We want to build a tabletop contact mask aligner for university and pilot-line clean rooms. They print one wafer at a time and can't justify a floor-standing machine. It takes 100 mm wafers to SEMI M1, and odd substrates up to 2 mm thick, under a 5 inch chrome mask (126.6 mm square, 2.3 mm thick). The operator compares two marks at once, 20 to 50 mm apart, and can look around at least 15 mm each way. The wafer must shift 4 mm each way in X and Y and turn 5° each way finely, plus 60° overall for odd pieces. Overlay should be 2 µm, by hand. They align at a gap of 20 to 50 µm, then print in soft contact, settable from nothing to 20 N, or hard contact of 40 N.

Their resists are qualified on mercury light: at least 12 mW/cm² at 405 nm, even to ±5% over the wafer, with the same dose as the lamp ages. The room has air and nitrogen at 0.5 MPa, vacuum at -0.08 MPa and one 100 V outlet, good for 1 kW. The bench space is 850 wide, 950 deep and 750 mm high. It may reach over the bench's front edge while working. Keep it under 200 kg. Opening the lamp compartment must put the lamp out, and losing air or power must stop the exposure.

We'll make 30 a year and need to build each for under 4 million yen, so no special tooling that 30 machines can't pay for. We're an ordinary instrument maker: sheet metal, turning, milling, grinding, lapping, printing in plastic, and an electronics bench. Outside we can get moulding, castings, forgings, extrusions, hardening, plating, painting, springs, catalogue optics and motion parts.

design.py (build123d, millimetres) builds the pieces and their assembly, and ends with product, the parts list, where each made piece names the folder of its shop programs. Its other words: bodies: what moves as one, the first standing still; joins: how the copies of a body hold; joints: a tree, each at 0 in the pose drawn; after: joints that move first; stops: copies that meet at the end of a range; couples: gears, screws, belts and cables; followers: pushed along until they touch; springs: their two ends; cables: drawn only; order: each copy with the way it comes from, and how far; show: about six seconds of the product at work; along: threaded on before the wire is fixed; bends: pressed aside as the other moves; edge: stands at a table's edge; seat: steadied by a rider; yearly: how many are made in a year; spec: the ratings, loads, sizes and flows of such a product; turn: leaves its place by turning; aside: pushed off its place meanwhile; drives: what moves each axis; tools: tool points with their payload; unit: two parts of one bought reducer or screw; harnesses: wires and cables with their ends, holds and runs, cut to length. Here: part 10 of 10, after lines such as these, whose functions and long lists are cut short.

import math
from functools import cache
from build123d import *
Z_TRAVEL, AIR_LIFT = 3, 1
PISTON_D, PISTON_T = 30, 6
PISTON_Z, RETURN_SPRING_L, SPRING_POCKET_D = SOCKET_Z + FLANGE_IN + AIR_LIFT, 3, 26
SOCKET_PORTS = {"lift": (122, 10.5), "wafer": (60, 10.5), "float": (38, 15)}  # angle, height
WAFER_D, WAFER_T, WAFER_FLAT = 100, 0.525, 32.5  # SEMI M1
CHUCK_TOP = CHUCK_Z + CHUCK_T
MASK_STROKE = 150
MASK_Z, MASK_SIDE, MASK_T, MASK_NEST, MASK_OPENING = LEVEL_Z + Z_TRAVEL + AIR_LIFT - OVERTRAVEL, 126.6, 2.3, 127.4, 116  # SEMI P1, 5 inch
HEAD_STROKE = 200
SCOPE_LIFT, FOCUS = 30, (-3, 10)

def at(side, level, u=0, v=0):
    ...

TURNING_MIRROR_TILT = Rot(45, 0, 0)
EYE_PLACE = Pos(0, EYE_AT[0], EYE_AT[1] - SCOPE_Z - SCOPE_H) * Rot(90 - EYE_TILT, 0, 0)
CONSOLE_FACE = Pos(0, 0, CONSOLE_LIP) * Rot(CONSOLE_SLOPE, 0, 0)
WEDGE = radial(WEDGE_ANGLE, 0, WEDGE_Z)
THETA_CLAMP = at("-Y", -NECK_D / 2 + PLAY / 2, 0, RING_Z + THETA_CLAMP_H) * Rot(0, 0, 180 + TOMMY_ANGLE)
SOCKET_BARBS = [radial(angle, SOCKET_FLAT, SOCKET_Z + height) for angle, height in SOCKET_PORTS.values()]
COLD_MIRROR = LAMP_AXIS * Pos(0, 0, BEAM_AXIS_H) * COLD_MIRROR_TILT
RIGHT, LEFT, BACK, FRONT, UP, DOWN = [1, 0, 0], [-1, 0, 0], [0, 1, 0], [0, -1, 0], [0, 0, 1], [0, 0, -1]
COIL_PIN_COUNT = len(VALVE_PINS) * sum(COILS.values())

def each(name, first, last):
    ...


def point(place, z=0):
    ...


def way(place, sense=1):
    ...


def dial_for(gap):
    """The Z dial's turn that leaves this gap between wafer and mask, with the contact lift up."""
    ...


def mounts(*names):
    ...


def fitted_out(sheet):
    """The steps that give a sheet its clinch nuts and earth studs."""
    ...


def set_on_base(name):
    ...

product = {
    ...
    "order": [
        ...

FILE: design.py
        {"group": "column", "steps": [
            {"put": ["Column-1"]},
            {"put": mounts("column", "column top"), "path": [[-20, 0, 0], [0, 0, -160]]},
            {"put": mounts("column front"), "from": FRONT, "travel": 80},
            {"put": ["Front wall-1"], "from": UP, "travel": 60},
            {"put": [*each("M5x25 screw", 4, 6)], "from": DOWN, "travel": 210},
            {"put": ["Light sensor-1", "Shutter switch-1", "Loom clip-1", "Loom clip-2", "Loom clip-6", "Small loom clip-1"], "from": BACK, "travel": 30},
            {"put": ["Optics screw-8", "Optics screw-9", "Optics screw-24", "Optics screw-25", "Clip screw-4", "Clip screw-5", "Clip screw-9", "Clip screw-16"], "from": BACK, "travel": 13},
            {"put": ["Head cylinder-1", "Head cylinder rod-1"], "from": BACK, "travel": 70},
            {"put": ["Barb-1"], "from": DOWN, "travel": 220},
            {"put": ["Barb-2"], "from": RIGHT, "travel": 220},
            {"put": ["Rear wall-1"], "from": BACK, "travel": 30},
            {"put": [*each("M5x25 screw", 1, 3)], "from": DOWN, "travel": 100},
        ]},
        {"put": [*each("Column dowel", 1, 2)], "from": UP, "travel": 30},
        {"put": ["@column"], "from": UP, "travel": 100},
        {"put": [*each("Frame washer", 1, 6)], "from": UP, "travel": 30},
        {"put": [*each("Frame bolt", 1, 6)], "from": UP, "travel": 35},
        {"put": [*each("Head guide block", 1, 4), "Head rail-1", "Head rail-2"], "from": FRONT, "travel": 300},
        {"put": [*each("M4x16 screw", 1, 16)], "from": UP, "travel": 21},
        {"put": ["Stopper-1", "Rod collar-1"], "from": FRONT, "travel": 60},
        {"put": ["Condenser-1"], "from": FRONT, "travel": 60},
        {"put": ["Condenser ring-1"], "from": FRONT, "travel": 60},
        {"put": [*each("Optics screw", 1, 3)], "from": FRONT, "travel": 13},
        {"group": "pick-off", "steps": [
            {"put": ["Pick-off arm-1"]},
            {"put": ["Pick-off plate-1"], "from": UP, "travel": 20},
        ]},
        {"put": ["@pick-off"], "from": FRONT, "travel": 100},
        {"put": ["M3x16 screw-13", "M3x16 screw-14"], "from": BACK, "travel": 21},
        {"put": ["Concave lens-1"], "from": BACK, "travel": 30},
        {"put": [*each("Mirror clip", 13, 15)], "from": BACK, "travel": 20},
        {"put": [*each("M3x10 screw", 17, 19)], "from": BACK, "travel": 15},
        {"group": "mirror head", "steps": [
            {"put": ["Head floor-1"]},
            {"put": ["Head lug-1"], "from": DOWN, "travel": 60},
            {"put": ["M4x16 screw-17", "M4x16 screw-18"], "from": UP, "travel": 21},
            {"put": ["Collimator-1"], "from": UP, "travel": 60},
            {"put": ["Lens ring-1"], "from": UP, "travel": 60},
            {"put": [*each("Optics screw", 4, 7)], "from": UP, "travel": 13},
            {"put": ["Right head side-1"], "from": UP, "travel": 60},
            {"put": ["Left head side-1"], "from": UP, "travel": 60},
            {"put": [*each("M5x16 screw", 1, 8)], "from": DOWN, "travel": 21},
            {"group": "turning mirror", "steps": [
                {"put": ["Mirror plate-1"]},
                {"put": ["Turning mirror-1"], "from": way(TURNING_MIRROR_TILT, -1), "travel": 60},
                {"put": [*each("Mirror clip", 7, 12)], "from": way(TURNING_MIRROR_TILT, -1), "travel": 20},
                {"put": [*each("Optics screw", 12, 17)], "from": way(TURNING_MIRROR_TILT, -1), "travel": 13},
            ]},
            {"put": ["@turning mirror"], "from": UP, "travel": 140},
            {"put": ["M4x16 screw-19", "M4x16 screw-20"], "from": RIGHT, "travel": 21},
            {"put": ["M4x16 screw-21", "M4x16 screw-22"], "from": LEFT, "travel": 21},
        ]},
        {"put": ["@mirror head"], "from": FRONT, "travel": 360},
        {"put": [*each("M4x16 screw", 23, 34)], "from": UP, "travel": 270},
        {"put": ["Stopper-2"], "from": BACK, "travel": 30},
        {"put": ["Rod collar-2"], "from": FRONT, "travel": 20},
        {"put": ["Lock nut-1"], "from": FRONT, "travel": 15},
        {"put": ["Head dog-1"], "from": UP, "travel": 60},
        {"put": ["M5x25 screw-7", "M5x25 screw-8"], "from": UP, "travel": 30},
        {"put": ["Shutter actuator-1", "Shutter shaft-1"], "from": FRONT, "travel": 60},
        {"put": ["M3x12 screw-1", "M3x12 screw-2"], "from": BACK, "travel": 17},
        {"put": ["Shutter hub-1"], "from": BACK, "travel": 20},
        {"put": ["M3x6 set screw-1"], "from": LEFT, "travel": 11},
        {"group": "shutter blade", "steps": [
            {"put": ["Shutter blade-1"]},
            {"put": ["Spring post-1"], "from": BACK, "travel": 10},
            {"put": ["M3 nut-3"], "from": FRONT, "travel": 10},
        ]},
        {"put": ["@shutter blade"], "from": BACK, "travel": 20},
        {"put": ["M3x6 button screw-1", "M3x6 button screw-2"], "from": BACK, "travel": 11},
        {"put": ["Short pillar-5"], "from": BACK, "travel": 20},
        {"put": ["Spring post-2"], "from": BACK, "travel": 20},
        {"put": ["Shutter spring-1"], "from": BACK, "travel": 20},
        {"put": ["Head roof-1"], "from": UP, "travel": 60},
        {"put": [*each("Lid screw", 1, 4)], "from": UP, "travel": 11},
        {"group": "tunnel", "steps": [
            *fitted_out("Tunnel-1"),
            {"group": "tunnel side", "steps": fitted_out("Tunnel side-1")},
            {"put": ["@tunnel side"], "from": LEFT, "travel": 30},
        ]},
        {"put": ["@tunnel"], "from": UP, "travel": 280},
        {"put": [*each("M3x10 screw", 1, 3)], "path": [[0, 25, 0], [-30, 0, 0]]},
        {"put": [*each("M3x10 screw", 4, 6)], "path": [[0, 25, 0], [30, 0, 0]]},
        {"put": ["Grommet-4"], "from": LEFT, "travel": 10},
        {"group": "shelf", "steps": [
            {"put": ["Shelf-1"]},
            {"put": ["Small loom clip-4"], "from": UP, "travel": 10},
            {"put": ["Clip screw-15"], "from": UP, "travel": 13},
            {"put": ["Toothed washer-1", *each("Loom clip", 3, 5), "Small loom clip-3"], "from": DOWN, "travel": 10},
            {"put": ["Earth screw-1", *each("Clip screw", 6, 8), "Clip screw-14"], "from": DOWN, "travel": 13},
        ]},
        {"put": ["@shelf"], "from": RIGHT, "travel": 240},
        {"put": [*each("M4x12 screw", 1, 3)], "from": FRONT, "travel": 17},
        {"put": [*each("M4x12 screw", 4, 6)], "from": BACK, "travel": 17},
        {"group": "lamp mount", "steps": [
            *fitted_out("Stirrup-1"),
            {"put": ["Insulator-1"], "from": UP, "travel": 60},
            {"put": ["Insulator washer-1"], "from": DOWN, "travel": 15},
            {"put": ["Insulator screw-1"], "from": DOWN, "travel": 15},
            {"put": [*each("Lamp spring", 1, 3)], "from": BACK, "travel": 30},
            {"group": "grille", "steps": [
                {"put": ["Grille-1"]},
                {"put": [*each("Lamp adjusting screw", 1, 3)], "from": BACK, "travel": 40},
                {"put": [*each("Keeper nut", 1, 3)], "from": FRONT, "travel": 40},
                {"put": [*each("Stop sleeve", 1, 3)], "from": FRONT, "travel": 40},
            ]},
            {"put": ["@grille"], "from": BACK, "travel": 40},
            {"put": [*each("Keeper nut", 4, 6)], "from": FRONT, "travel": 15},
        ]},
        {"put": ["@lamp mount"], "from": BACK, "travel": 130},
        {"put": [*each("Cover screw", 16, 19)], "from": BACK, "travel": 13},
        {"group": "lamp socket", "steps": [
            {"put": ["Lamp socket-1"]},
            {"put": ["Contact bush-1"], "from": UP, "travel": 30},
            {"put": ["Lock nut-2"], "from": DOWN, "travel": 20},
            {"put": ["Toothed washer-4"], "from": LEFT, "travel": 20},
            {"put": ["Terminal screw-2"], "from": LEFT, "travel": 20},
        ]},
        {"put": ["@lamp socket"], "from": UP, "travel": 400},
        {"group": "collector", "steps": [
            {"put": ["Collector-1"]},
            {"put": ["Chimney-1"], "from": DOWN, "travel": 30},
        ]},
        {"put": ["@collector"], "from": UP, "travel": 330},
        {"put": [*each("M3x10 screw", 7, 10)], "from": UP, "travel": 15},
        {"group": "lamp", "steps": [
            {"put": ["Lamp bulb-1", "Lamp anode base-1", "Lamp cathode base-1"]},
            {"put": ["Lamp plug-1"], "from": DOWN, "travel": 15},
        ]},
        {"put": ["@lamp"], "from": UP, "travel": 170},
        {"put": ["Cathode clamp-1"], "from": UP, "travel": 30},
        {"put": ["Lamp set screw-1"], "from": RIGHT, "travel": 10},
        {"put": ["Toothed washer-3"], "from": UP, "travel": 10},
        {"put": ["Terminal screw-1"], "from": UP, "travel": 10},
        {"put": ["Thermal cut-out-1"], "from": UP, "travel": 60},
        {"put": ["Optics screw-10", "Optics screw-11"], "from": UP, "travel": 13},
        {"group": "cold mirror", "steps": [
            *fitted_out("Mirror frame-1"),
            {"put": ["Cold mirror-1"], "from": way(COLD_MIRROR), "travel": 40},
            {"put": [*each("Mirror clip", 1, 6)], "from": way(COLD_MIRROR), "travel": 60},
            {"put": [*each("M3x10 screw", 11, 16)], "from": way(COLD_MIRROR), "travel": 15},
        ]},
        {"put": ["@cold mirror"], "from": UP, "travel": 200},
        {"put": ["M4x12 screw-7", "M4x12 screw-8"], "from": BACK, "travel": 17},
        {"put": ["Heat sink-1"], "from": UP, "travel": 60},
        {"put": ["M4x12 screw-9", "M4x12 screw-10"], "from": BACK, "travel": 17},
        {"group": "lamp cover", "steps": [
            *fitted_out("Lamp cover-1"),
            {"put": ["Lamp connector-1"], "from": RIGHT, "travel": 60},
            {"put": ["Connector nut-1"], "from": LEFT, "travel": 12},
            {"put": ["Small grommet-1"], "from": UP, "travel": 10},
            {"put": ["Clip stud-1"], "from": UP, "travel": 15},
            {"put": ["Small loom clip-5"], "from": DOWN, "travel": 20},
            {"put": ["M3 nut-1"], "from": DOWN, "travel": 20},
        ]},
        {"put": ["@lamp cover"], "from": UP, "travel": 310},
        {"put": [*each("Cover screw", 4, 9)], "from": RIGHT, "travel": 13},
        {"put": ["Door switch-1"], "path": [[0, 0, 32], [40, 0, 0]]},
        {"put": ["Optics screw-18", "Optics screw-19"], "path": [[0, 0, 40], [40, 0, 0]]},
        {"group": "lamp door", "steps": [
            *fitted_out("Lamp door-1"),
            {"put": ["Latch body-1", "Latch knob-1"], "from": RIGHT, "travel": 60},
            {"put": ["Latch nut-1"], "from": LEFT, "travel": 40},
        ]},
        {"put": ["@lamp door"], "from": RIGHT, "travel": 40},
        {"put": ["Latch cam-1"], "from": LEFT, "travel": 240},
        {"put": ["M3x6 button screw-3"], "from": LEFT, "travel": 240},
        {"put": ["Fixed leaf-1", "Door leaf-1"], "from": RIGHT, "travel": 60},
        {"put": ["Hinge screw-1", "Hinge screw-2"], "from": RIGHT, "travel": 9},
        {"put": ["Hinge screw-3", "Hinge screw-4"], "from": RIGHT, "travel": 9},

        {"group": "lamp side", "steps": [
            *fitted_out("Lamp side-1"),
            {"put": ["Gland-5", "Grommet-1"], "from": LEFT, "travel": 20},
            {"put": ["Clip stud-2"], "from": LEFT, "travel": 15},
            {"put": ["Gland nut-5", "Small loom clip-6"], "from": RIGHT, "travel": 12},
            {"put": ["M3 nut-2"], "from": RIGHT, "travel": 12},
        ]},
        {"put": ["@lamp side"], "from": LEFT, "travel": 60},
        {"put": [*each("Cover screw", 10, 15)], "from": LEFT, "travel": 13},
        {"put": ["Fan-1"], "from": UP, "travel": 60},
        {"put": [*each("M3x30 screw", 1, 4)], "from": UP, "travel": 35},
        {"put": ["Igniter-1"], "from": LEFT, "travel": 60},
        {"put": ["M3x6 button screw-4", "M3x6 button screw-5"], "from": LEFT, "travel": 10},
        {"put": [*each("Long pillar", 3, 6)], "from": LEFT, "travel": 60},
        {"group": "igniter box", "steps": fitted_out("Igniter box-1")},
        {"put": ["@igniter box"], "from": LEFT, "travel": 60},
        {"put": [*each("Lid screw", 9, 12)], "from": LEFT, "travel": 11},
        {"put": ["Light base-1"], "from": UP, "travel": 60},
        {"put": [*each("Light base screw", 1, 4)], "from": UP, "travel": 17},
        {"put": ["Halogen socket-1", "Halogen bulb-1"], "from": UP, "travel": 60},
        {"put": ["Optics screw-20", "Optics screw-21"], "from": UP, "travel": 13},
        {"put": ["Hood pillar-1", "Hood pillar-2"], "from": UP, "travel": 60},
        {"put": ["Hood-1"], "from": UP, "travel": 60},
        {"put": ["Lid screw-5", "Lid screw-6"], "from": UP, "travel": 11},
        {"put": ["Long pillar-1", "Long pillar-2"], "from": UP, "travel": 60},
        {"put": ["Fan cowl-1"], "from": UP, "travel": 60},
        {"put": ["Lid screw-7", "Lid screw-8"], "from": UP, "travel": 11},
        {"put": ["Light wing-1", "Light wing-2"], "from": UP, "travel": 80},
        {"put": ["Yellow lens-1"], "from": LEFT, "travel": 14},
        {"put": ["Yellow lens-2"], "from": RIGHT, "travel": 14},
        {"put": ["M3x20 screw-1", "M3x20 screw-2"], "from": RIGHT, "travel": 25},
        {"put": ["M3x20 screw-3", "M3x20 screw-4"], "from": LEFT, "travel": 25},
        {"put": ["Light cover-1"], "from": UP, "travel": 80},
        {"put": ["Cover screw-20"], "from": FRONT, "travel": 13},
        {"put": ["Cover screw-21", "Cover screw-22"], "from": BACK, "travel": 13},
        {"put": ["Light port-1"], "from": RIGHT, "travel": 60},
        {"put": ["Light port-2"], "from": LEFT, "travel": 60},
        {"put": ["Ferrule-1"], "from": RIGHT, "travel": 60},
        {"put": ["Ferrule-2"], "from": LEFT, "travel": 60},
        {"put": ["M3x6 set screw-2", "M3x6 set screw-3"], "from": BACK, "travel": 11},
        {"put": ["Guide clip-1", "Guide clip-3", "Guide clip-4"], "from": UP, "travel": 20},
        {"put": ["Guide clip-2"], "from": RIGHT, "travel": 20},
        {"put": ["Guide clip-5", "Guide clip-6"], "from": BACK, "travel": 30},
        {"put": ["Guide clip-7"], "from": RIGHT, "travel": 60},
        {"put": ["Guide clip-8"], "from": LEFT, "travel": 60},
        {"group": "gauge case", "steps": [
            *fitted_out("Gauge case-1"),
            {"put": ["Grommet-2"], "from": BACK, "travel": 10},
            {"put": ["Grommet-3"], "from": RIGHT, "travel": 10},
            {"put": mounts("shutter open"), "path": [[-10, 0, 0], [0, -90, 0]]},
            {"put": mounts("main air", "nitrogen", "vacuum"), "path": [[10, 0, 0], [0, -90, 0]]},
            {"put": mounts("contact air"), "from": FRONT, "travel": 90},
            {"put": ["Small loom clip-2", "Hose clip-1", *mounts("valve loom")], "from": RIGHT, "travel": 20},
            {"put": ["Clip screw-10", "Clip screw-11"], "from": RIGHT, "travel": 11},
            {"group": "manifold", "steps": [
                {"put": ["Manifold-1"]},
                {"put": [*each("Manifold barb", 1, 3), *each("Link plug", 1, 2)], "from": DOWN, "travel": 10},
                {"put": [*each("Manifold barb", 4, 5), *each("Silencer", 1, 2)], "from": UP, "travel": 10},
                {"put": [*each("Manifold barb", 6, 9), *each("Head choke", 1, 2), *each("Mask choke", 1, 2), "Ball choke-1", "Lift choke-1"], "from": RIGHT, "travel": 10},
                {"put": ["Link plug-3"], "from": BACK, "travel": 10},
                {"put": ["Nitrogen jet-1"], "from": LEFT, "travel": 10},
                {"put": [*each("Chuck valve", 1, 6), *each("Drive valve", 1, 3), "Shutter valve-1"], "from": LEFT, "travel": 30},
                {"put": [*each("Valve screw", 1, 20), *each("Valve board pillar", 1, 4)], "from": LEFT, "travel": 30},
                {"group": "valve board", "steps": [
                    {"put": ["Valve board-1"]},
                    {"put": each("Pin socket", 1, COIL_PIN_COUNT), "from": RIGHT, "travel": 10},
                ]},
                {"put": ["@valve board"], "from": LEFT, "travel": 20},
                {"put": [*each("M3x6 button screw", 6, 9)], "from": LEFT, "travel": 11},
            ]},
            {"put": ["@manifold"], "path": [[-12, 0, 0], [0, -90, 0]]},
            {"put": [*each("M3x6 button screw", 10, 13)], "from": RIGHT, "travel": 11},
        ]},
        {"put": ["@gauge case"], "from": LEFT, "travel": 120},
        {"put": [*each("Case screw", 1, 2)], "path": [[0, 0, 11], [18, 0, 0], [0, -100, 0]]},
        {"put": [*each("Case screw", 3, 4)], "path": [[0, 0, 11], [-18, 0, 0], [0, -100, 0]]},
        {"put": ["Case spacer-1"], "from": UP, "travel": 25},
        {"put": ["Link screw-3"], "path": [[-38, 0, 0], [0, -100, 0]]},
        {"put": ["Air filter-1"], "from": BACK, "travel": 40},
        {"put": ["Air filter screw-1", "Air filter screw-2"], "from": BACK, "travel": 11},
        {"put": [*each("Bulkhead union", 1, 2)], "from": BACK, "travel": 60},
        {"put": [*each("Union nut", 1, 2)], "from": FRONT, "travel": 90},
        {"group": "gauge panel", "steps": [
            {"put": ["Gauge panel-1"]},
            *[{"put": [*each(kind, 1, 2), *each(f"{kind} dial", 1, 2), *each(f"{kind} hand", 1, 2)], "from": FRONT, "travel": 60} for kind in ("Gauge", "Low gauge")],
            {"put": [*each("Gauge nut", 1, 4)], "from": BACK, "travel": 40},
            {"put": ["Gauge Y-1", *each("Gauge fitting", 1, 3)], "from": BACK, "travel": 20},
            {"put": [*each("Regulator", 1, 2), "Drive regulator-1"], "from": BACK, "travel": 60},
            {"put": [*each("Regulator nut", 1, 3)], "from": FRONT, "travel": 40},
            {"put": [*each("Toggle valve", 1, 4)], "from": BACK, "travel": 60},
            {"put": [*each("Toggle nut", 1, 4)], "from": FRONT, "travel": 40},
        ]},
        {"put": ["@gauge panel"], "from": FRONT, "travel": 90},
        {"put": [*each("Panel screw", 1, 4)], "from": FRONT, "travel": 11},
        {"put": ["Scan base-1"], "from": UP, "travel": 60},
        {"put": [*each("Scan base screw", 1, 4)], "from": UP, "travel": 21},
        {"put": ["Long fixed rail-1", "Long fixed rail-2", "Long moving rail-1", "Long moving rail-2"], "from": UP, "travel": 60},
        {"put": [*each("Roller rail screw", 1, 10)], "from": UP, "travel": 15},
        {"put": ["Scan saddle-1"], "from": UP, "travel": 60},
        {"put": [*each("Slide screw", 1, 10)], "from": UP, "travel": 17},
        {"put": [*each("Preload screw", 1, 5)], "from": BACK, "travel": 50},
        {"put": ["Clamp carrier-1"], "from": FRONT, "travel": 60},
        {"put": ["M3x12 screw-3", "M3x12 screw-4"], "from": FRONT, "travel": 17},
        {"put": ["Rod post-1"], "from": UP, "travel": 60},
        {"put": ["M3x20 screw-5", "M3x20 screw-6"], "from": UP, "travel": 25},
        {"put": ["Clamp rod-1"], "from": RIGHT, "travel": 130},
        {"put": ["Rod cap-1"], "from": RIGHT, "travel": 20},
        {"put": ["X clamp spindle-1"], "from": FRONT, "travel": 60},
        {"put": ["Ball knob-1"], "from": FRONT, "travel": 30},
        {"put": ["Knob nut-1"], "from": FRONT, "travel": 30},
        {"put": ["Eccentric-1"], "from": UP, "travel": 60},
        {"put": ["Y clamp spindle-1"], "from": FRONT, "travel": 60},
        {"put": ["Ball knob-2"], "from": FRONT, "travel": 30},
        {"put": ["Knob nut-2"], "from": FRONT, "travel": 30},
        {"put": ["Long fixed rail-3", "Long fixed rail-4", "Long moving rail-3", "Long moving rail-4"], "from": UP, "travel": 60},
        {"put": [*each("Roller rail screw", 11, 20)], "from": UP, "travel": 15},
        {"group": "scan table", "steps": [
            {"put": ["Scan table-1"]},
            {"put": ["Stop pin-1"], "from": UP, "travel": 60},
            {"put": ["Brake lining-1"], "from": DOWN, "travel": 20},
            {"put": ["Upright-1", "Upright-2"], "from": UP, "travel": 60},
            {"put": [*each("M6x16 screw", 1, 4)], "from": DOWN, "travel": 21},
        ]},
        {"put": ["@scan table"], "from": UP, "travel": 60},
        {"put": [*each("Slide screw", 11, 20)], "from": UP, "travel": 17},
        {"put": [*each("Preload screw", 6, 10)], "from": RIGHT, "travel": 10},
        {"put": ["Feed housing-1"], "from": RIGHT, "travel": 60},
        {"put": ["Feed bush-1"], "from": RIGHT, "travel": 20},
        {"put": ["Scan dog-1"], "from": LEFT, "travel": 60},
        {"put": ["M3x16 screw-1", "M3x16 screw-2"], "from": LEFT, "travel": 21},
        {"put": ["Scan stop-1", "Scan stop-2"], "from": LEFT, "travel": 60},
        {"put": [*each("M3x16 screw", 3, 6)], "from": LEFT, "travel": 21},
        {"put": ["Hose block-1"], "from": UP, "travel": 60},
        {"put": ["M3x16 screw-7", "M3x16 screw-8"], "from": UP, "travel": 21},
        {"put": ["Cable clip-1"], "from": UP, "travel": 60},
        {"put": ["Clip screw-1"], "from": UP, "travel": 60},
        {"put": [*each("Barb", 3, 5)], "from": UP, "travel": 15},
        {"put": [*each("Barb", 6, 8)], "from": BACK, "travel": 15},
        {"put": ["Short fixed rail-1", "Short fixed rail-2", "Short moving rail-1", "Short moving rail-2"], "from": UP, "travel": 60},
        {"put": [*each("Roller rail screw", 21, 28)], "from": UP, "travel": 15},
        {"group": "cross slide", "steps": [
            {"put": ["Cross slide-1"]},
            {"put": ["Feed nut-1"], "from": RIGHT, "travel": 60},
            {"put": ["Stop pin-2"], "from": UP, "travel": 60},
            {"put": [*each("Preload screw", 15, 18)], "from": RIGHT, "travel": 10},
            {"put": ["Feed spring-1"], "from": LEFT, "travel": 60},
        ]},
        {"put": ["@cross slide"], "from": UP, "travel": 130},
        {"put": [*each("Slide screw", 21, 28)], "from": UP, "travel": 17},
        {"put": [*each("Preload screw", 11, 14)], "from": BACK, "travel": 10},
        {"put": ["Short fixed rail-3", "Short fixed rail-4", "Short moving rail-3", "Short moving rail-4"], "from": UP, "travel": 60},
        {"put": [*each("Roller rail screw", 29, 36)], "from": UP, "travel": 15},
        {"put": ["Top slide-1"], "from": UP, "travel": 120},
        {"put": [*each("Slide screw", 29, 36)], "from": UP, "travel": 17},
        {"put": ["Feed nut-2"], "from": FRONT, "travel": 60},
        {"put": ["Feed spring-2"], "from": FRONT, "travel": 60},
        {"group": "feed bracket", "steps": [
            {"put": ["Feed bracket-1"]},
            {"put": ["Feed bush-2"], "from": FRONT, "travel": 20},
        ]},
        {"put": ["@feed bracket"], "from": FRONT, "travel": 60},
        {"put": ["M4x16 screw-35", "M4x16 screw-36"], "from": FRONT, "travel": 21},
        {"put": ["X feed screw-1"], "from": RIGHT, "travel": 115},
        {"put": ["Reducer case-1", "Reducer sleeve-1", "Reducer shaft-1"], "from": RIGHT, "travel": 60},
        {"put": ["M3x12 screw-5", "M3x12 screw-6"], "from": RIGHT, "travel": 17},
        {"put": ["Sleeve set screw-1"], "from": BACK, "travel": 20},
        {"put": ["Lobed knob-1"], "from": RIGHT, "travel": 60},
        {"put": ["Lobed knob screw-1"], "from": BACK, "travel": 25},
        {"put": ["Fine knob-1"], "from": RIGHT, "travel": 60},
        {"put": ["M3x4 set screw-1"], "from": BACK, "travel": 9},
        {"put": ["Y feed screw-1"], "from": FRONT, "travel": 115},
        {"put": ["Reducer case-2", "Reducer sleeve-2", "Reducer shaft-2"], "from": FRONT, "travel": 60},
        {"put": ["M3x12 screw-7", "M3x12 screw-8"], "from": FRONT, "travel": 17},
        {"put": ["Sleeve set screw-2"], "from": UP, "travel": 20},
        {"put": ["Lobed knob-2"], "from": FRONT, "travel": 60},
        {"put": ["Lobed knob screw-2"], "from": UP, "travel": 25},
        {"put": ["Fine knob-2"], "from": FRONT, "travel": 60},
        {"put": ["M3x4 set screw-2"], "from": UP, "travel": 9},
        {"group": "wedge drive", "steps": [
            {"put": ["Wedge housing-1"]},
            {"put": ["Wedge-1"], "from": way(WEDGE), "travel": 70},
            {"put": ["Key screw-1"], "from": way(WEDGE * at("-Y", 0)), "travel": 50},
            {"put": ["Grease screw-1"], "from": FRONT, "travel": 12},
            {"put": ["Wedge spring-1"], "from": way(WEDGE, -1), "travel": 60},
            {"put": ["Spring plug-1"], "from": way(WEDGE, -1), "travel": 60},
            {"group": "z screw", "steps": [
                {"put": ["Z bush-1"]},
                {"put": ["Z screw-1"], "from": way(WEDGE, -1), "travel": 135},
                {"put": ["Tip ball-1"], "from": way(WEDGE, -1), "travel": 10},
            ]},
            {"put": ["@z screw"], "from": way(WEDGE), "travel": 40},
            {"put": ["Z dial-1"], "from": way(WEDGE), "travel": 80},
            {"put": ["Z dial screw-1"], "from": UP, "travel": 13},
            {"put": ["Z cap-1"], "from": way(WEDGE), "travel": 60},
        ]},
        {"put": ["@wedge drive"], "path": [[0, 0, 30], [0, -200, 0]]},
        {"group": "theta bearing", "steps": [
            {"put": ["Bearing frame-1"]},
            {"put": ["Short dowel-1"], "from": UP, "travel": 60},
            {"put": ["Bearing outer ring-2", "Bearing inner ring-2"], "from": DOWN, "travel": 60},
            {"put": ["Bearing spacer-1", "Outer spacer-1"], "from": DOWN, "travel": 60},
            {"put": ["Bearing outer ring-1", "Bearing inner ring-1"], "from": DOWN, "travel": 60},
            {"put": ["Theta ring-1"], "from": UP, "travel": 60},
            {"put": ["Theta sleeve-1"], "from": UP, "travel": 60},
            {"put": ["Ball bush-1"], "from": DOWN, "travel": 60},
            {"put": ["Theta nut-1"], "from": DOWN, "travel": 60},
        ]},
        {"put": ["@theta bearing"], "from": UP, "travel": 90},
        {"put": [*each("Frame screw", 1, 4)], "from": UP, "travel": 60},
        {"put": ["Arm pin-1"], "from": FRONT, "travel": 60},
        {"group": "theta clamp", "steps": [
            {"put": ["Theta clamp-1"]},
            {"put": ["Tommy bar-1"], "from": way(THETA_CLAMP * at("+X", 0)), "travel": 60},
        ]},
        {"put": ["@theta clamp"], "from": FRONT, "travel": 30},
        {"group": "theta screw", "steps": [
            {"put": ["Theta bush-1"]},
            {"put": ["Theta screw-1"], "from": LEFT, "travel": 60},
            {"put": ["Theta clip-1"], "from": FRONT, "travel": 15},
            {"put": ["Theta post-1"], "from": RIGHT, "travel": 30},
            {"put": ["Post lock screw-1"], "from": FRONT, "travel": 10},
        ]},
        {"put": ["@theta screw"], "from": UP, "travel": 60},
        {"group": "theta plunger", "steps": [
            {"put": ["Theta post-2"]},
            {"put": ["Plunger barrel-1"], "from": RIGHT, "travel": 60},
            {"put": ["Post lock screw-2"], "from": FRONT, "travel": 10},
            {"put": ["Plunger spring-1"], "from": LEFT, "travel": 60},
            {"put": ["Theta plunger-1"], "from": LEFT, "travel": 60},
        ]},
        {"put": ["@theta plunger"], "from": UP, "travel": 60},
        {"put": ["Post screw-1", "Post screw-2"], "from": FRONT, "travel": 25},
        {"group": "probe", "steps": [
            {"put": ["Probe bracket-1"]},
            {"put": ["Fork pin-1"], "from": UP, "travel": 15},
            {"put": ["Arm leaf-1"], "from": LEFT, "travel": 15},
            {"put": ["Leaf screw-1", "Leaf screw-2"], "from": LEFT, "travel": 15},
            {"put": ["Probe body-1", "Probe plunger-1"], "from": DOWN, "travel": 60},
            {"put": ["M3x4 set screw-3"], "from": BACK, "travel": 9},
        ]},
        {"put": ["@probe"], "from": UP, "travel": 90},
        {"put": ["M3x30 screw-5", "M3x30 screw-6"], "from": BACK, "travel": 35},
        {"group": "ram", "steps": [
            {"put": ["Ram-1"]},
            {"put": ["Thrust ball-1"], "from": DOWN, "travel": 60},
            {"put": ["Piston seal-1"], "from": UP, "travel": 60},
            {"put": ["Ball socket-1"], "from": UP, "travel": 60},
            {"put": ["Return spring-1"], "from": DOWN, "travel": 70},
            {"put": ["Quill-1"], "from": DOWN, "travel": 70},
            {"put": [*each("Quill screw", 1, 4)], "from": DOWN, "travel": 13},
            {"put": ["Guide pin-1"], "from": UP, "travel": 60},
            {"put": ["Barb-9"], "from": way(SOCKET_BARBS[0]), "travel": 15},
            {"put": ["Barb-10"], "from": way(WEDGE * at("-Y", 0), -1), "travel": 15},
            {"put": ["Barb-11"], "from": way(SOCKET_BARBS[2]), "travel": 15},
            {"put": ["Arm pin-2"], "from": BACK, "travel": 60},
            {"put": ["Socket pin-1"], "from": FRONT, "travel": 20},
        ]},
        {"put": ["@ram"], "from": UP, "travel": 80},
        {"put": ["Key screw-2"], "from": FRONT, "travel": 35},
        {"put": ["Half ball-1"], "from": UP, "travel": 60},
        {"put": ["Chuck seal-1"], "from": UP, "travel": 20},
        {"group": "chuck", "steps": [
            {"put": ["Chuck-1"]},
            {"put": ["Guide pin-2"], "from": DOWN, "travel": 10},
            {"put": [*each("Wafer pin", 1, 3)], "from": UP, "travel": 10},
        ]},
        {"put": ["@chuck"], "from": UP, "travel": 60},
        {"put": ["Wafer-1"], "from": UP, "travel": 60},
        {"put": ["Right beam-1"], "from": RIGHT, "travel": 60},
        {"group": "left beam", "steps": [
            {"put": ["Left beam-1"]},
            {"put": ["Rodless tube-1", "Rodless slider-1"], "from": DOWN, "travel": 60},
            {"put": [*each("M3x30 screw", 7, 10)], "from": DOWN, "travel": 35},
        ]},
        {"put": ["@left beam"], "from": LEFT, "travel": 60},
        {"put": [*each("M5x25 screw", 9, 11)], "from": RIGHT, "travel": 30},
        {"put": [*each("M5x25 screw", 12, 14)], "from": LEFT, "travel": 30},
        {"put": ["Mask rail-1", "Mask guide block-1", "Mask guide block-2"], "from": RIGHT, "travel": 60},
        {"put": ["Mask rail-2", "Mask guide block-3", "Mask guide block-4"], "from": LEFT, "travel": 60},
        {"put": [*each("M3x12 screw", 9, 12)], "from": RIGHT, "travel": 20},
        {"put": ["M3x12 screw-13", "M3x12 screw-14"], "from": RIGHT, "travel": 25, "aside": {copy: [0, -100, 0] for copy in each("Mask guide block", 1, 2)}},
        {"put": [*each("M3x12 screw", 15, 18)], "from": LEFT, "travel": 20},
        {"put": ["M3x12 screw-19", "M3x12 screw-20"], "from": LEFT, "travel": 25, "aside": {copy: [0, -100, 0] for copy in each("Mask guide block", 3, 4)}},
        {"put": ["Right stop plate-1"], "from": FRONT, "travel": 60},
        {"put": ["Left stop plate-1"], "from": FRONT, "travel": 60},
        {"put": [*each("Slide screw", 37, 40)], "from": FRONT, "travel": 17},
        {"put": ["Mask stop screw-1", "Mask stop screw-2"], "from": FRONT, "travel": 21},
        {"put": ["Mask stop nut-1", "Mask stop nut-2"], "from": FRONT, "travel": 60},
        {"put": ["Right cheek-1"], "from": RIGHT, "travel": 60},
        {"put": ["Left cheek-1"], "from": LEFT, "travel": 60},
        {"put": [*each("M3x12 screw", 21, 28)], "from": RIGHT, "travel": 17},
        {"put": [*each("M3x12 screw", 29, 36)], "from": LEFT, "travel": 17},
        {"put": ["M4x8 screw-1", "M4x8 screw-2"], "from": FRONT, "travel": 13},
        {"put": ["Mask link-1"], "from": LEFT, "travel": 60},
        {"put": ["Link screw-1", "Link screw-2"], "from": DOWN, "travel": 40},
        {"put": ["M3x25 screw-1", "M3x25 screw-2"], "from": LEFT, "travel": 40},
        {"group": "bridge", "steps": [
            {"put": ["Bridge-1"]},
            {"put": ["Mask barb-1", *each("M3x16 screw", 15, 18)], "from": DOWN, "travel": 20},
        ]},
        {"put": ["@bridge"], "path": [[0, 0, 14], [0, -300, 0]]},
        {"put": [*each("M4x12 screw", 11, 16)], "from": UP, "travel": 17},
        {"put": ["Rail cover-1"], "from": RIGHT, "travel": 60},
        {"put": ["Rail cover-2"], "from": LEFT, "travel": 60},
        {"put": ["Lid screw-13", "Lid screw-14"], "from": RIGHT, "travel": 11},
        {"put": ["Lid screw-15", "Lid screw-16"], "from": LEFT, "travel": 11},
        {"put": [*each("Short dowel", 2, 4)], "from": UP, "travel": 12},
        {"group": "mask holder", "steps": [
            {"put": ["Mask holder-1"]},
            {"put": ["Plug ball-1"], "from": BACK, "travel": 15},
            {"put": ["Mask elbow-1"], "from": UP, "travel": 8},
        ]},
        {"put": ["@mask holder"], "path": [[0, 0, 14], [0, -200, 0]]},
        {"put": ["Mask elbow-2"], "from": UP, "travel": 8},
        {"put": ["Mask-1"], "path": [[0, 0, 14], [0, -200, 0]]},
        {"put": ["Mask clamp-1", "Mask clamp-2"], "path": [[0, 0, 14], [0, -200, 0]]},
        {"put": [*each("Mask thumb nut", 1, 4)], "from": UP, "travel": 14},
        {"put": ["Light baffle-1"], "path": [[0, -8, 0], [260, 0, 0]]},
        {"put": [*each("Cover screw", 1, 3)], "from": FRONT, "travel": 13},
        {"put": ["Head front-1"], "from": FRONT, "travel": 60},
        {"put": [*each("Frame washer", 7, 12)], "from": FRONT, "travel": 60},
        {"put": [*each("Frame bolt", 7, 12)], "from": FRONT, "travel": 35},
        {"put": ["Throttle-1", "Throttle-2"], "from": LEFT, "travel": 60},
        {"put": ["Cable clip-4", "Cable clip-5"], "from": FRONT, "travel": 20},
        {"put": ["Clip screw-12", "Clip screw-13"], "from": FRONT, "travel": 11},
        {"put": ["Lift rail-1", "Lift rail-2", *each("Lift guide block", 1, 4)], "from": FRONT, "travel": 60},
        {"put": ["M3x12 screw-37", "M3x12 screw-39", "M3x12 screw-41", "M3x12 screw-42", "M3x12 screw-44", "M3x12 screw-46"], "from": FRONT, "travel": 25},
        {"put": ["M3x12 screw-38", "M3x12 screw-40", "M3x12 screw-43", "M3x12 screw-45"], "from": FRONT, "travel": 25, "aside": {copy: [0, 0, -20] for copy in each("Lift guide block", 1, 4)}},
        {"put": ["Lift seat-1"], "from": FRONT, "travel": 60},
        {"put": ["Lift seat screw-1", "Lift seat screw-2"], "from": FRONT, "travel": 55},
        {"put": ["Guide shield-1", "Guide shield-2"], "from": FRONT, "travel": 60},
        {"put": [*each("M3x16 screw", 9, 12)], "from": FRONT, "travel": 21},
        {"put": ["Lift cylinder-1", "Lift piston-1"], "from": UP, "travel": 60},
        {"put": ["Lift cylinder screw-1", "Lift cylinder screw-2"], "from": UP, "travel": 70},
        {"put": ["Elbow-1", "Elbow-2"], "from": DOWN, "travel": 25},
        {"put": ["Lift lug-1"], "from": UP, "travel": 60},
        {"put": ["M6x16 screw-5"], "from": UP, "travel": 21},
        {"group": "lift frame", "steps": [
            {"put": ["Lift frame-1"]},
            {"put": ["Focus bush-1"], "from": RIGHT, "travel": 15},
            {"put": ["Focus bush-2"], "from": LEFT, "travel": 15},
        ]},
        {"put": ["@lift frame"], "from": FRONT, "travel": 60},
        {"put": [*each("M3x30 screw", 11, 26)], "from": FRONT, "travel": 75},
        {"put": ["M4x16 screw-37", "M4x16 screw-38"], "from": FRONT, "travel": 21},
        {"put": ["Pinion-1"], "from": FRONT, "travel": 60},
        {"put": ["Focus shaft-1"], "from": RIGHT, "travel": 180},
        {"put": ["Pinion pin-1"], "from": FRONT, "travel": 20},
        {"put": ["Friction washer-1"], "from": RIGHT, "travel": 60},
        {"put": ["Friction washer-2"], "from": LEFT, "travel": 60},
        {"group": "right focus knob", "steps": [
            {"put": ["Focus knob-1"]},
            {"put": ["Focus collar-1"], "from": LEFT, "travel": 60},
        ]},
        {"put": ["@right focus knob"], "from": RIGHT, "travel": 40},
        {"group": "left focus knob", "steps": [
            {"put": ["Focus knob-2"]},
            {"put": ["Focus collar-2"], "from": RIGHT, "travel": 60},
        ]},
        {"put": ["@left focus knob"], "from": LEFT, "travel": 40},
        {"put": ["Focus knob screw-1", "Focus knob screw-2"], "from": FRONT, "travel": 15},
        {"group": "focus carriage", "steps": [
            {"put": ["Focus carriage-1"]},
            {"put": ["Rack-1"], "from": BACK, "travel": 60},
            {"put": ["M3x20 screw-7", "M3x20 screw-8"], "from": FRONT, "travel": 30},
        ]},
        {"group": "focus slide", "steps": [
            {"put": ["Guide plate-1"]},
            {"put": ["Short fixed rail-5", "Short fixed rail-6", "Short moving rail-5", "Short moving rail-6"], "from": FRONT, "travel": 60},
            {"put": [*each("Roller rail screw", 37, 44)], "from": FRONT, "travel": 15},
            {"put": ["@focus carriage"], "from": FRONT, "travel": 60},
            {"put": [*each("Carriage screw", 1, 8)], "from": FRONT, "travel": 30},
            {"put": [*each("Preload screw", 19, 22)], "from": RIGHT, "travel": 20},
        ]},
        {"put": ["@focus slide"], "from": FRONT, "travel": 60},
        {"put": [*each("M6x16 screw", 6, 9)], "from": FRONT, "travel": 45},
        {"put": ["Depth block-1"], "from": FRONT, "travel": 60},
        {"put": ["M3x25 screw-3", "M3x25 screw-4"], "from": FRONT, "travel": 40},
        {"put": ["Balance spring-1"], "from": DOWN, "travel": 90},
        {"put": ["Depth block-2"], "from": DOWN, "travel": 70},
        {"put": ["M3x25 screw-5", "M3x25 screw-6"], "from": FRONT, "travel": 40},
        {"group": "depth stop", "steps": [
            {"put": ["Depth stop-1"]},
            {"put": ["Depth knob-1"], "from": UP, "travel": 60},
        ]},
        {"put": ["@depth stop"], "from": UP, "travel": 50},
        {"put": ["Drag screw-1"], "from": FRONT, "travel": 12},
        {"put": ["Scope body-1"], "from": FRONT, "travel": 60},
        {"put": [*each("M5x16 screw", 9, 12)], "from": FRONT, "travel": 80},
        {"put": ["Tube lens-1"], "from": UP, "travel": 60},
        {"group": "dividing prism", "steps": [
            {"put": ["Prism post-1"]},
            {"put": ["Dividing prism-1"], "from": FRONT, "travel": 60},
        ]},
        {"put": ["@dividing prism"], "from": FRONT, "travel": 70},
        {"group": "left Porro prism", "steps": [
            {"put": ["Prism post-2"]},
            {"put": ["Porro prism-1"], "from": FRONT, "travel": 30},
            {"put": ["Arm lens-1"], "from": RIGHT, "travel": 30},
        ]},
        {"put": ["@left Porro prism"], "from": FRONT, "travel": 70},
        {"group": "right Porro prism", "steps": [
            {"put": ["Prism post-3"]},
            {"put": ["Porro prism-2"], "from": FRONT, "travel": 30},
            {"put": ["Arm lens-2"], "from": LEFT, "travel": 30},
        ]},
        {"put": ["@right Porro prism"], "from": FRONT, "travel": 70},
        {"group": "relay lens", "steps": [
            {"put": ["Relay holder-1"]},
            {"put": ["Relay lens-1"], "from": UP, "travel": 30},
        ]},
        {"put": ["@relay lens"], "from": FRONT, "travel": 70},
        {"put": [*each("M3x30 screw", 27, 28)], "from": FRONT, "travel": 70},
        {"group": "right carrier", "steps": [
            {"put": ["Objective carrier-1"]},
            {"put": ["Splitter cube-1"], "from": BACK, "travel": 60},
            {"put": ["Side prism-1"], "from": UP, "travel": 60},
        ]},
        {"put": ["@right carrier"], "from": FRONT, "travel": 70},
        {"group": "left carrier", "steps": [
            {"put": ["Objective carrier-2"]},
            {"put": ["Splitter cube-2"], "from": BACK, "travel": 60},
            {"put": ["Side prism-2"], "from": UP, "travel": 60},
        ]},
        {"put": ["@left carrier"], "from": FRONT, "travel": 70},
        {"put": ["Scope rod-1", "Scope rod-2"], "from": RIGHT, "travel": 170},
        {"put": ["Rod set screw-1", "Rod set screw-2"], "from": FRONT, "travel": 17},
        {"put": ["Spacing screw-1"], "from": RIGHT, "travel": 90},
        {"put": ["Spacing clip-1"], "from": FRONT, "travel": 60},
        {"put": ["Objective washer-1"], "from": DOWN, "travel": 14},
        {"put": ["Objective-1"], "from": DOWN, "travel": 14},
        {"put": ["Spacing screw-2"], "from": LEFT, "travel": 90},
        {"put": ["Spacing clip-2"], "from": FRONT, "travel": 60},
        {"put": ["Objective washer-2"], "from": DOWN, "travel": 14},
        {"put": ["Objective-2"], "from": DOWN, "travel": 14},
        {"put": ["Filter stop pin-1", "Filter stop pin-2"], "from": FRONT, "travel": 80},
        {"group": "filter", "steps": [
            {"put": ["Filter shaft-1"]},
            {"put": ["Filter paddle-1"], "from": BACK, "travel": 60},
            {"put": ["Green filter-1"], "from": UP, "travel": 60},
        ]},
        {"put": ["@filter"], "from": FRONT, "travel": 80},
        {"group": "binocular tube", "steps": [
            {"put": ["Binocular box-1", "Dioptre ring-1", "Dioptre ring-2"]},
            {"put": ["Prism dome-1"], "from": way(EYE_PLACE, -1), "travel": 60},
            {"put": ["Optics screw-22", "Optics screw-23"], "from": way(EYE_PLACE, -1), "travel": 13},
        ]},
        {"put": ["@binocular tube"], "path": [[0, 0, 10], [0, -120, 0]]},
        {"put": ["Tube set screw-1"], "from": FRONT, "travel": 35},
        {"put": ["Eyepiece-1", "Eyepiece-2"], "from": way(EYE_PLACE), "travel": 60},
        {"put": ["Scope cover-1"], "from": FRONT, "travel": 20},
        {"put": [*each("Scope cover screw", 1, 4)], "from": FRONT, "travel": 13},
        {"put": ["Filter knob-1"], "from": FRONT, "travel": 60},
        {"put": ["M3x4 set screw-4"], "from": LEFT, "travel": 9},
        {"put": ["Guide port-1"], "from": FRONT, "travel": 60},
        {"put": ["Ferrule-3"], "from": FRONT, "travel": 60},
        {"put": ["Ferrule thumb screw-1"], "from": RIGHT, "travel": 15},
        {"put": ["Guide port-2"], "from": FRONT, "travel": 60},
        {"put": ["Ferrule-4"], "from": FRONT, "travel": 60},
        {"put": ["Ferrule thumb screw-2"], "from": LEFT, "travel": 15},
        *set_on_base("Chassis"),
        {"put": [*each("Case screw", 5, 8)], "from": UP, "travel": 15},
        *set_on_base("Right console side"),
        *set_on_base("Left console side"),
        {"put": [*each("Toothed washer", 14, 19)], "from": UP, "travel": 15},
        {"put": [*each("Case screw", 9, 14)], "from": UP, "travel": 15},
        {"put": [*each("Gland", 1, 4)], "from": RIGHT, "travel": 12},
        {"put": [*each("Gland nut", 1, 4)], "path": [[-30, 0, 0], [0, 0, 170]]},
        {"put": ["Toothed washer-2"], "from": UP, "travel": 10},
        {"put": ["Earth screw-2"], "from": UP, "travel": 13},
        {"put": ["Lamp supply-1"], "from": UP, "travel": 170},
        {"put": mounts("earth", "upper row"), "path": [[-30, 0, 0], [0, 0, 110]]},
        {"put": mounts("mains", "coil", "lamp loom", "lower row"), "from": UP, "travel": 170},
        {"put": [*each("M4x8 screw", 3, 6)], "from": UP, "travel": 11},
        {"put": ["Top-hat rail-1"], "from": UP, "travel": 170},
        {"put": [*each("Top-hat screw", 1, 2)], "from": UP, "travel": 11},
        {"put": ["Fuse terminal-1", "Fuse terminal-3", "Lamp contactor-1"], "from": UP, "travel": 170},
        {"put": ["Fuse terminal-2", "Feed terminal-1", *each("End stop", 1, 2)], "from": UP, "travel": 170},
        {"put": [*each("Jumper", 1, 2)], "from": UP, "travel": 20},
        {"put": ["Control supply-1"], "from": UP, "travel": 170},
        {"put": ["Halogen supply-1"], "from": UP, "travel": 170},
        {"put": [*each("M3x6 button screw", 14, 17)], "from": UP, "travel": 11},
        {"put": mounts("counter"), "path": [[0, -10, 0], [0, 0, 150]]},
        {"put": mounts("low volts"), "path": [[10, 0, 0], [0, 0, 100]]},
        {"put": mounts("halogen mains", "control mains"), "from": UP, "travel": 80},
        {"put": [*each("Short pillar", 1, 4)], "from": UP, "travel": 60},
        {"put": ["Controller board-1"], "from": UP, "travel": 160},
        {"put": [*each("M3x6 button screw", 18, 21)], "from": UP, "travel": 11},
        {"group": "console back", "steps": [
            *fitted_out("Console back-1"),
            {"put": ["Mains inlet-1"], "from": BACK, "travel": 60},
            {"put": ["Breaker-1"], "from": BACK, "travel": 60},
        ]},
        {"put": ["@console back"], "from": BACK, "travel": 50},
        {"put": [*each("Panel screw", 5, 8)], "from": BACK, "travel": 11},
        {"group": "console cover", "steps": [
            *fitted_out("Console cover-1"),
            {"put": ["Small grommet-2"], "from": UP, "travel": 10},
            {"put": mounts("readout", "over the board"), "from": DOWN, "travel": 20},
            {"put": ["Light counter-1", "Counter window-1"], "from": way(CONSOLE_FACE), "travel": 80},
            {"put": ["Timer-1", "Timer window-1"], "from": way(CONSOLE_FACE), "travel": 80},
            {"put": ["Dimmer-1"], "from": way(CONSOLE_FACE, -1), "travel": 25},
            {"put": ["Dimmer nut-1"], "from": way(CONSOLE_FACE), "travel": 40},
            {"put": ["Dimmer knob-1"], "from": way(CONSOLE_FACE), "travel": 60},
        ]},
        {"put": ["@console cover"], "from": UP, "travel": 120},
        {"put": ["Panel screw-9", "Panel screw-10"], "from": FRONT, "travel": 11},
        {"put": [*each("Panel screw", 11, 14)], "from": way(CONSOLE_FACE), "travel": 11},
        {"put": [*each("Panel screw", 15, 18)], "from": UP, "travel": 11},
        {"group": "button plate", "steps": [
            {"put": ["Button plate-1"]},
            {"put": [*each("Step button", 1, 10), *each("Step button cap", 1, 10)], "from": way(CONSOLE_FACE), "travel": 60},
            {"put": ["Stop button-1", "Stop button cap-1"], "from": way(CONSOLE_FACE), "travel": 60},
            {"put": ["Start button-1", "Start button cap-1"], "from": way(CONSOLE_FACE), "travel": 60},
            {"put": ["Selector-1", "Selector-2", "Selector knob-1", "Selector knob-2"], "from": way(CONSOLE_FACE), "travel": 60},
            {"put": [*each("Switch nut", 1, 14)], "from": way(CONSOLE_FACE, -1), "travel": 40},
        ]},
        {"put": ["@button plate"], "from": way(CONSOLE_FACE), "travel": 40},
        {"put": [*each("Panel screw", 19, 22)], "from": way(CONSOLE_FACE), "travel": 11},
        {"put": ["Panel screw-23"], "from": RIGHT, "travel": 11},
        {"put": ["Readout case-1", "Readout bezel-1", "Readout window-1", "Readout keys-1"], "from": UP, "travel": 60},
    ],
    "show": [
        {"move": {"mask slide": MASK_STROKE}, "seconds": 1},
        {"move": {"contact lift": AIR_LIFT, "z dial": dial_for(0.1)}, "seconds": 0.8},
        {"move": {"x clamp": 90, "y clamp": 90}, "seconds": 0.2},
        {"move": {"scan x": 15, "scan y": -15}, "seconds": 0.5},
        {"move": {"scan x": 0, "scan y": 0, "x knob": 720, "y knob": -720, "theta screw": 2160}, "seconds": 0.8},
        {"move": {"x clamp": 0, "y clamp": 0, "z dial": dial_for(0), "microscope lift": SCOPE_LIFT}, "seconds": 0.5},
        {"move": {"head slide": HEAD_STROKE}, "seconds": 1},
        {"move": {"shutter": 90}, "seconds": 0.2},
        {"light": True, "seconds": 0.5},
        {"move": {"shutter": 0}, "seconds": 0.2},
        {"move": {"head slide": 0, "contact lift": 0, "z dial": 0}, "seconds": 1},
        {"move": {"microscope lift": 0, "mask slide": 0}, "seconds": 0.8},
    ],
    "spec": {
        "size": [745, 839, 641],  # with the carrying rods and clamp knobs
        "grams": 180000,
        "volts": 100,
        "watts": 800,
        "wafer": WAFER_D,
        "bar": 5,
        "work": [{"drive": "microscope lift", "by": "fluid", "out": "microscope lift", "travel": SCOPE_LIFT, "rated": 196}],
        "flows": [{"of": "air", "bar": 2, "in": point(SOCKET_BARBS[0], 8), "out": point(Pos(*polar(12, SOCKET_PORTS["lift"][0]), PISTON_Z + PISTON_T), 1), "bore": 1.5}],
        "mates": [["Chuck-1", "wafer chuck 100", [0, 0, CHUCK_TOP], UP], ["Mask holder-1", "mask nest 126.6", [0, MASK_STROKE, MASK_Z], UP]],
    },
}
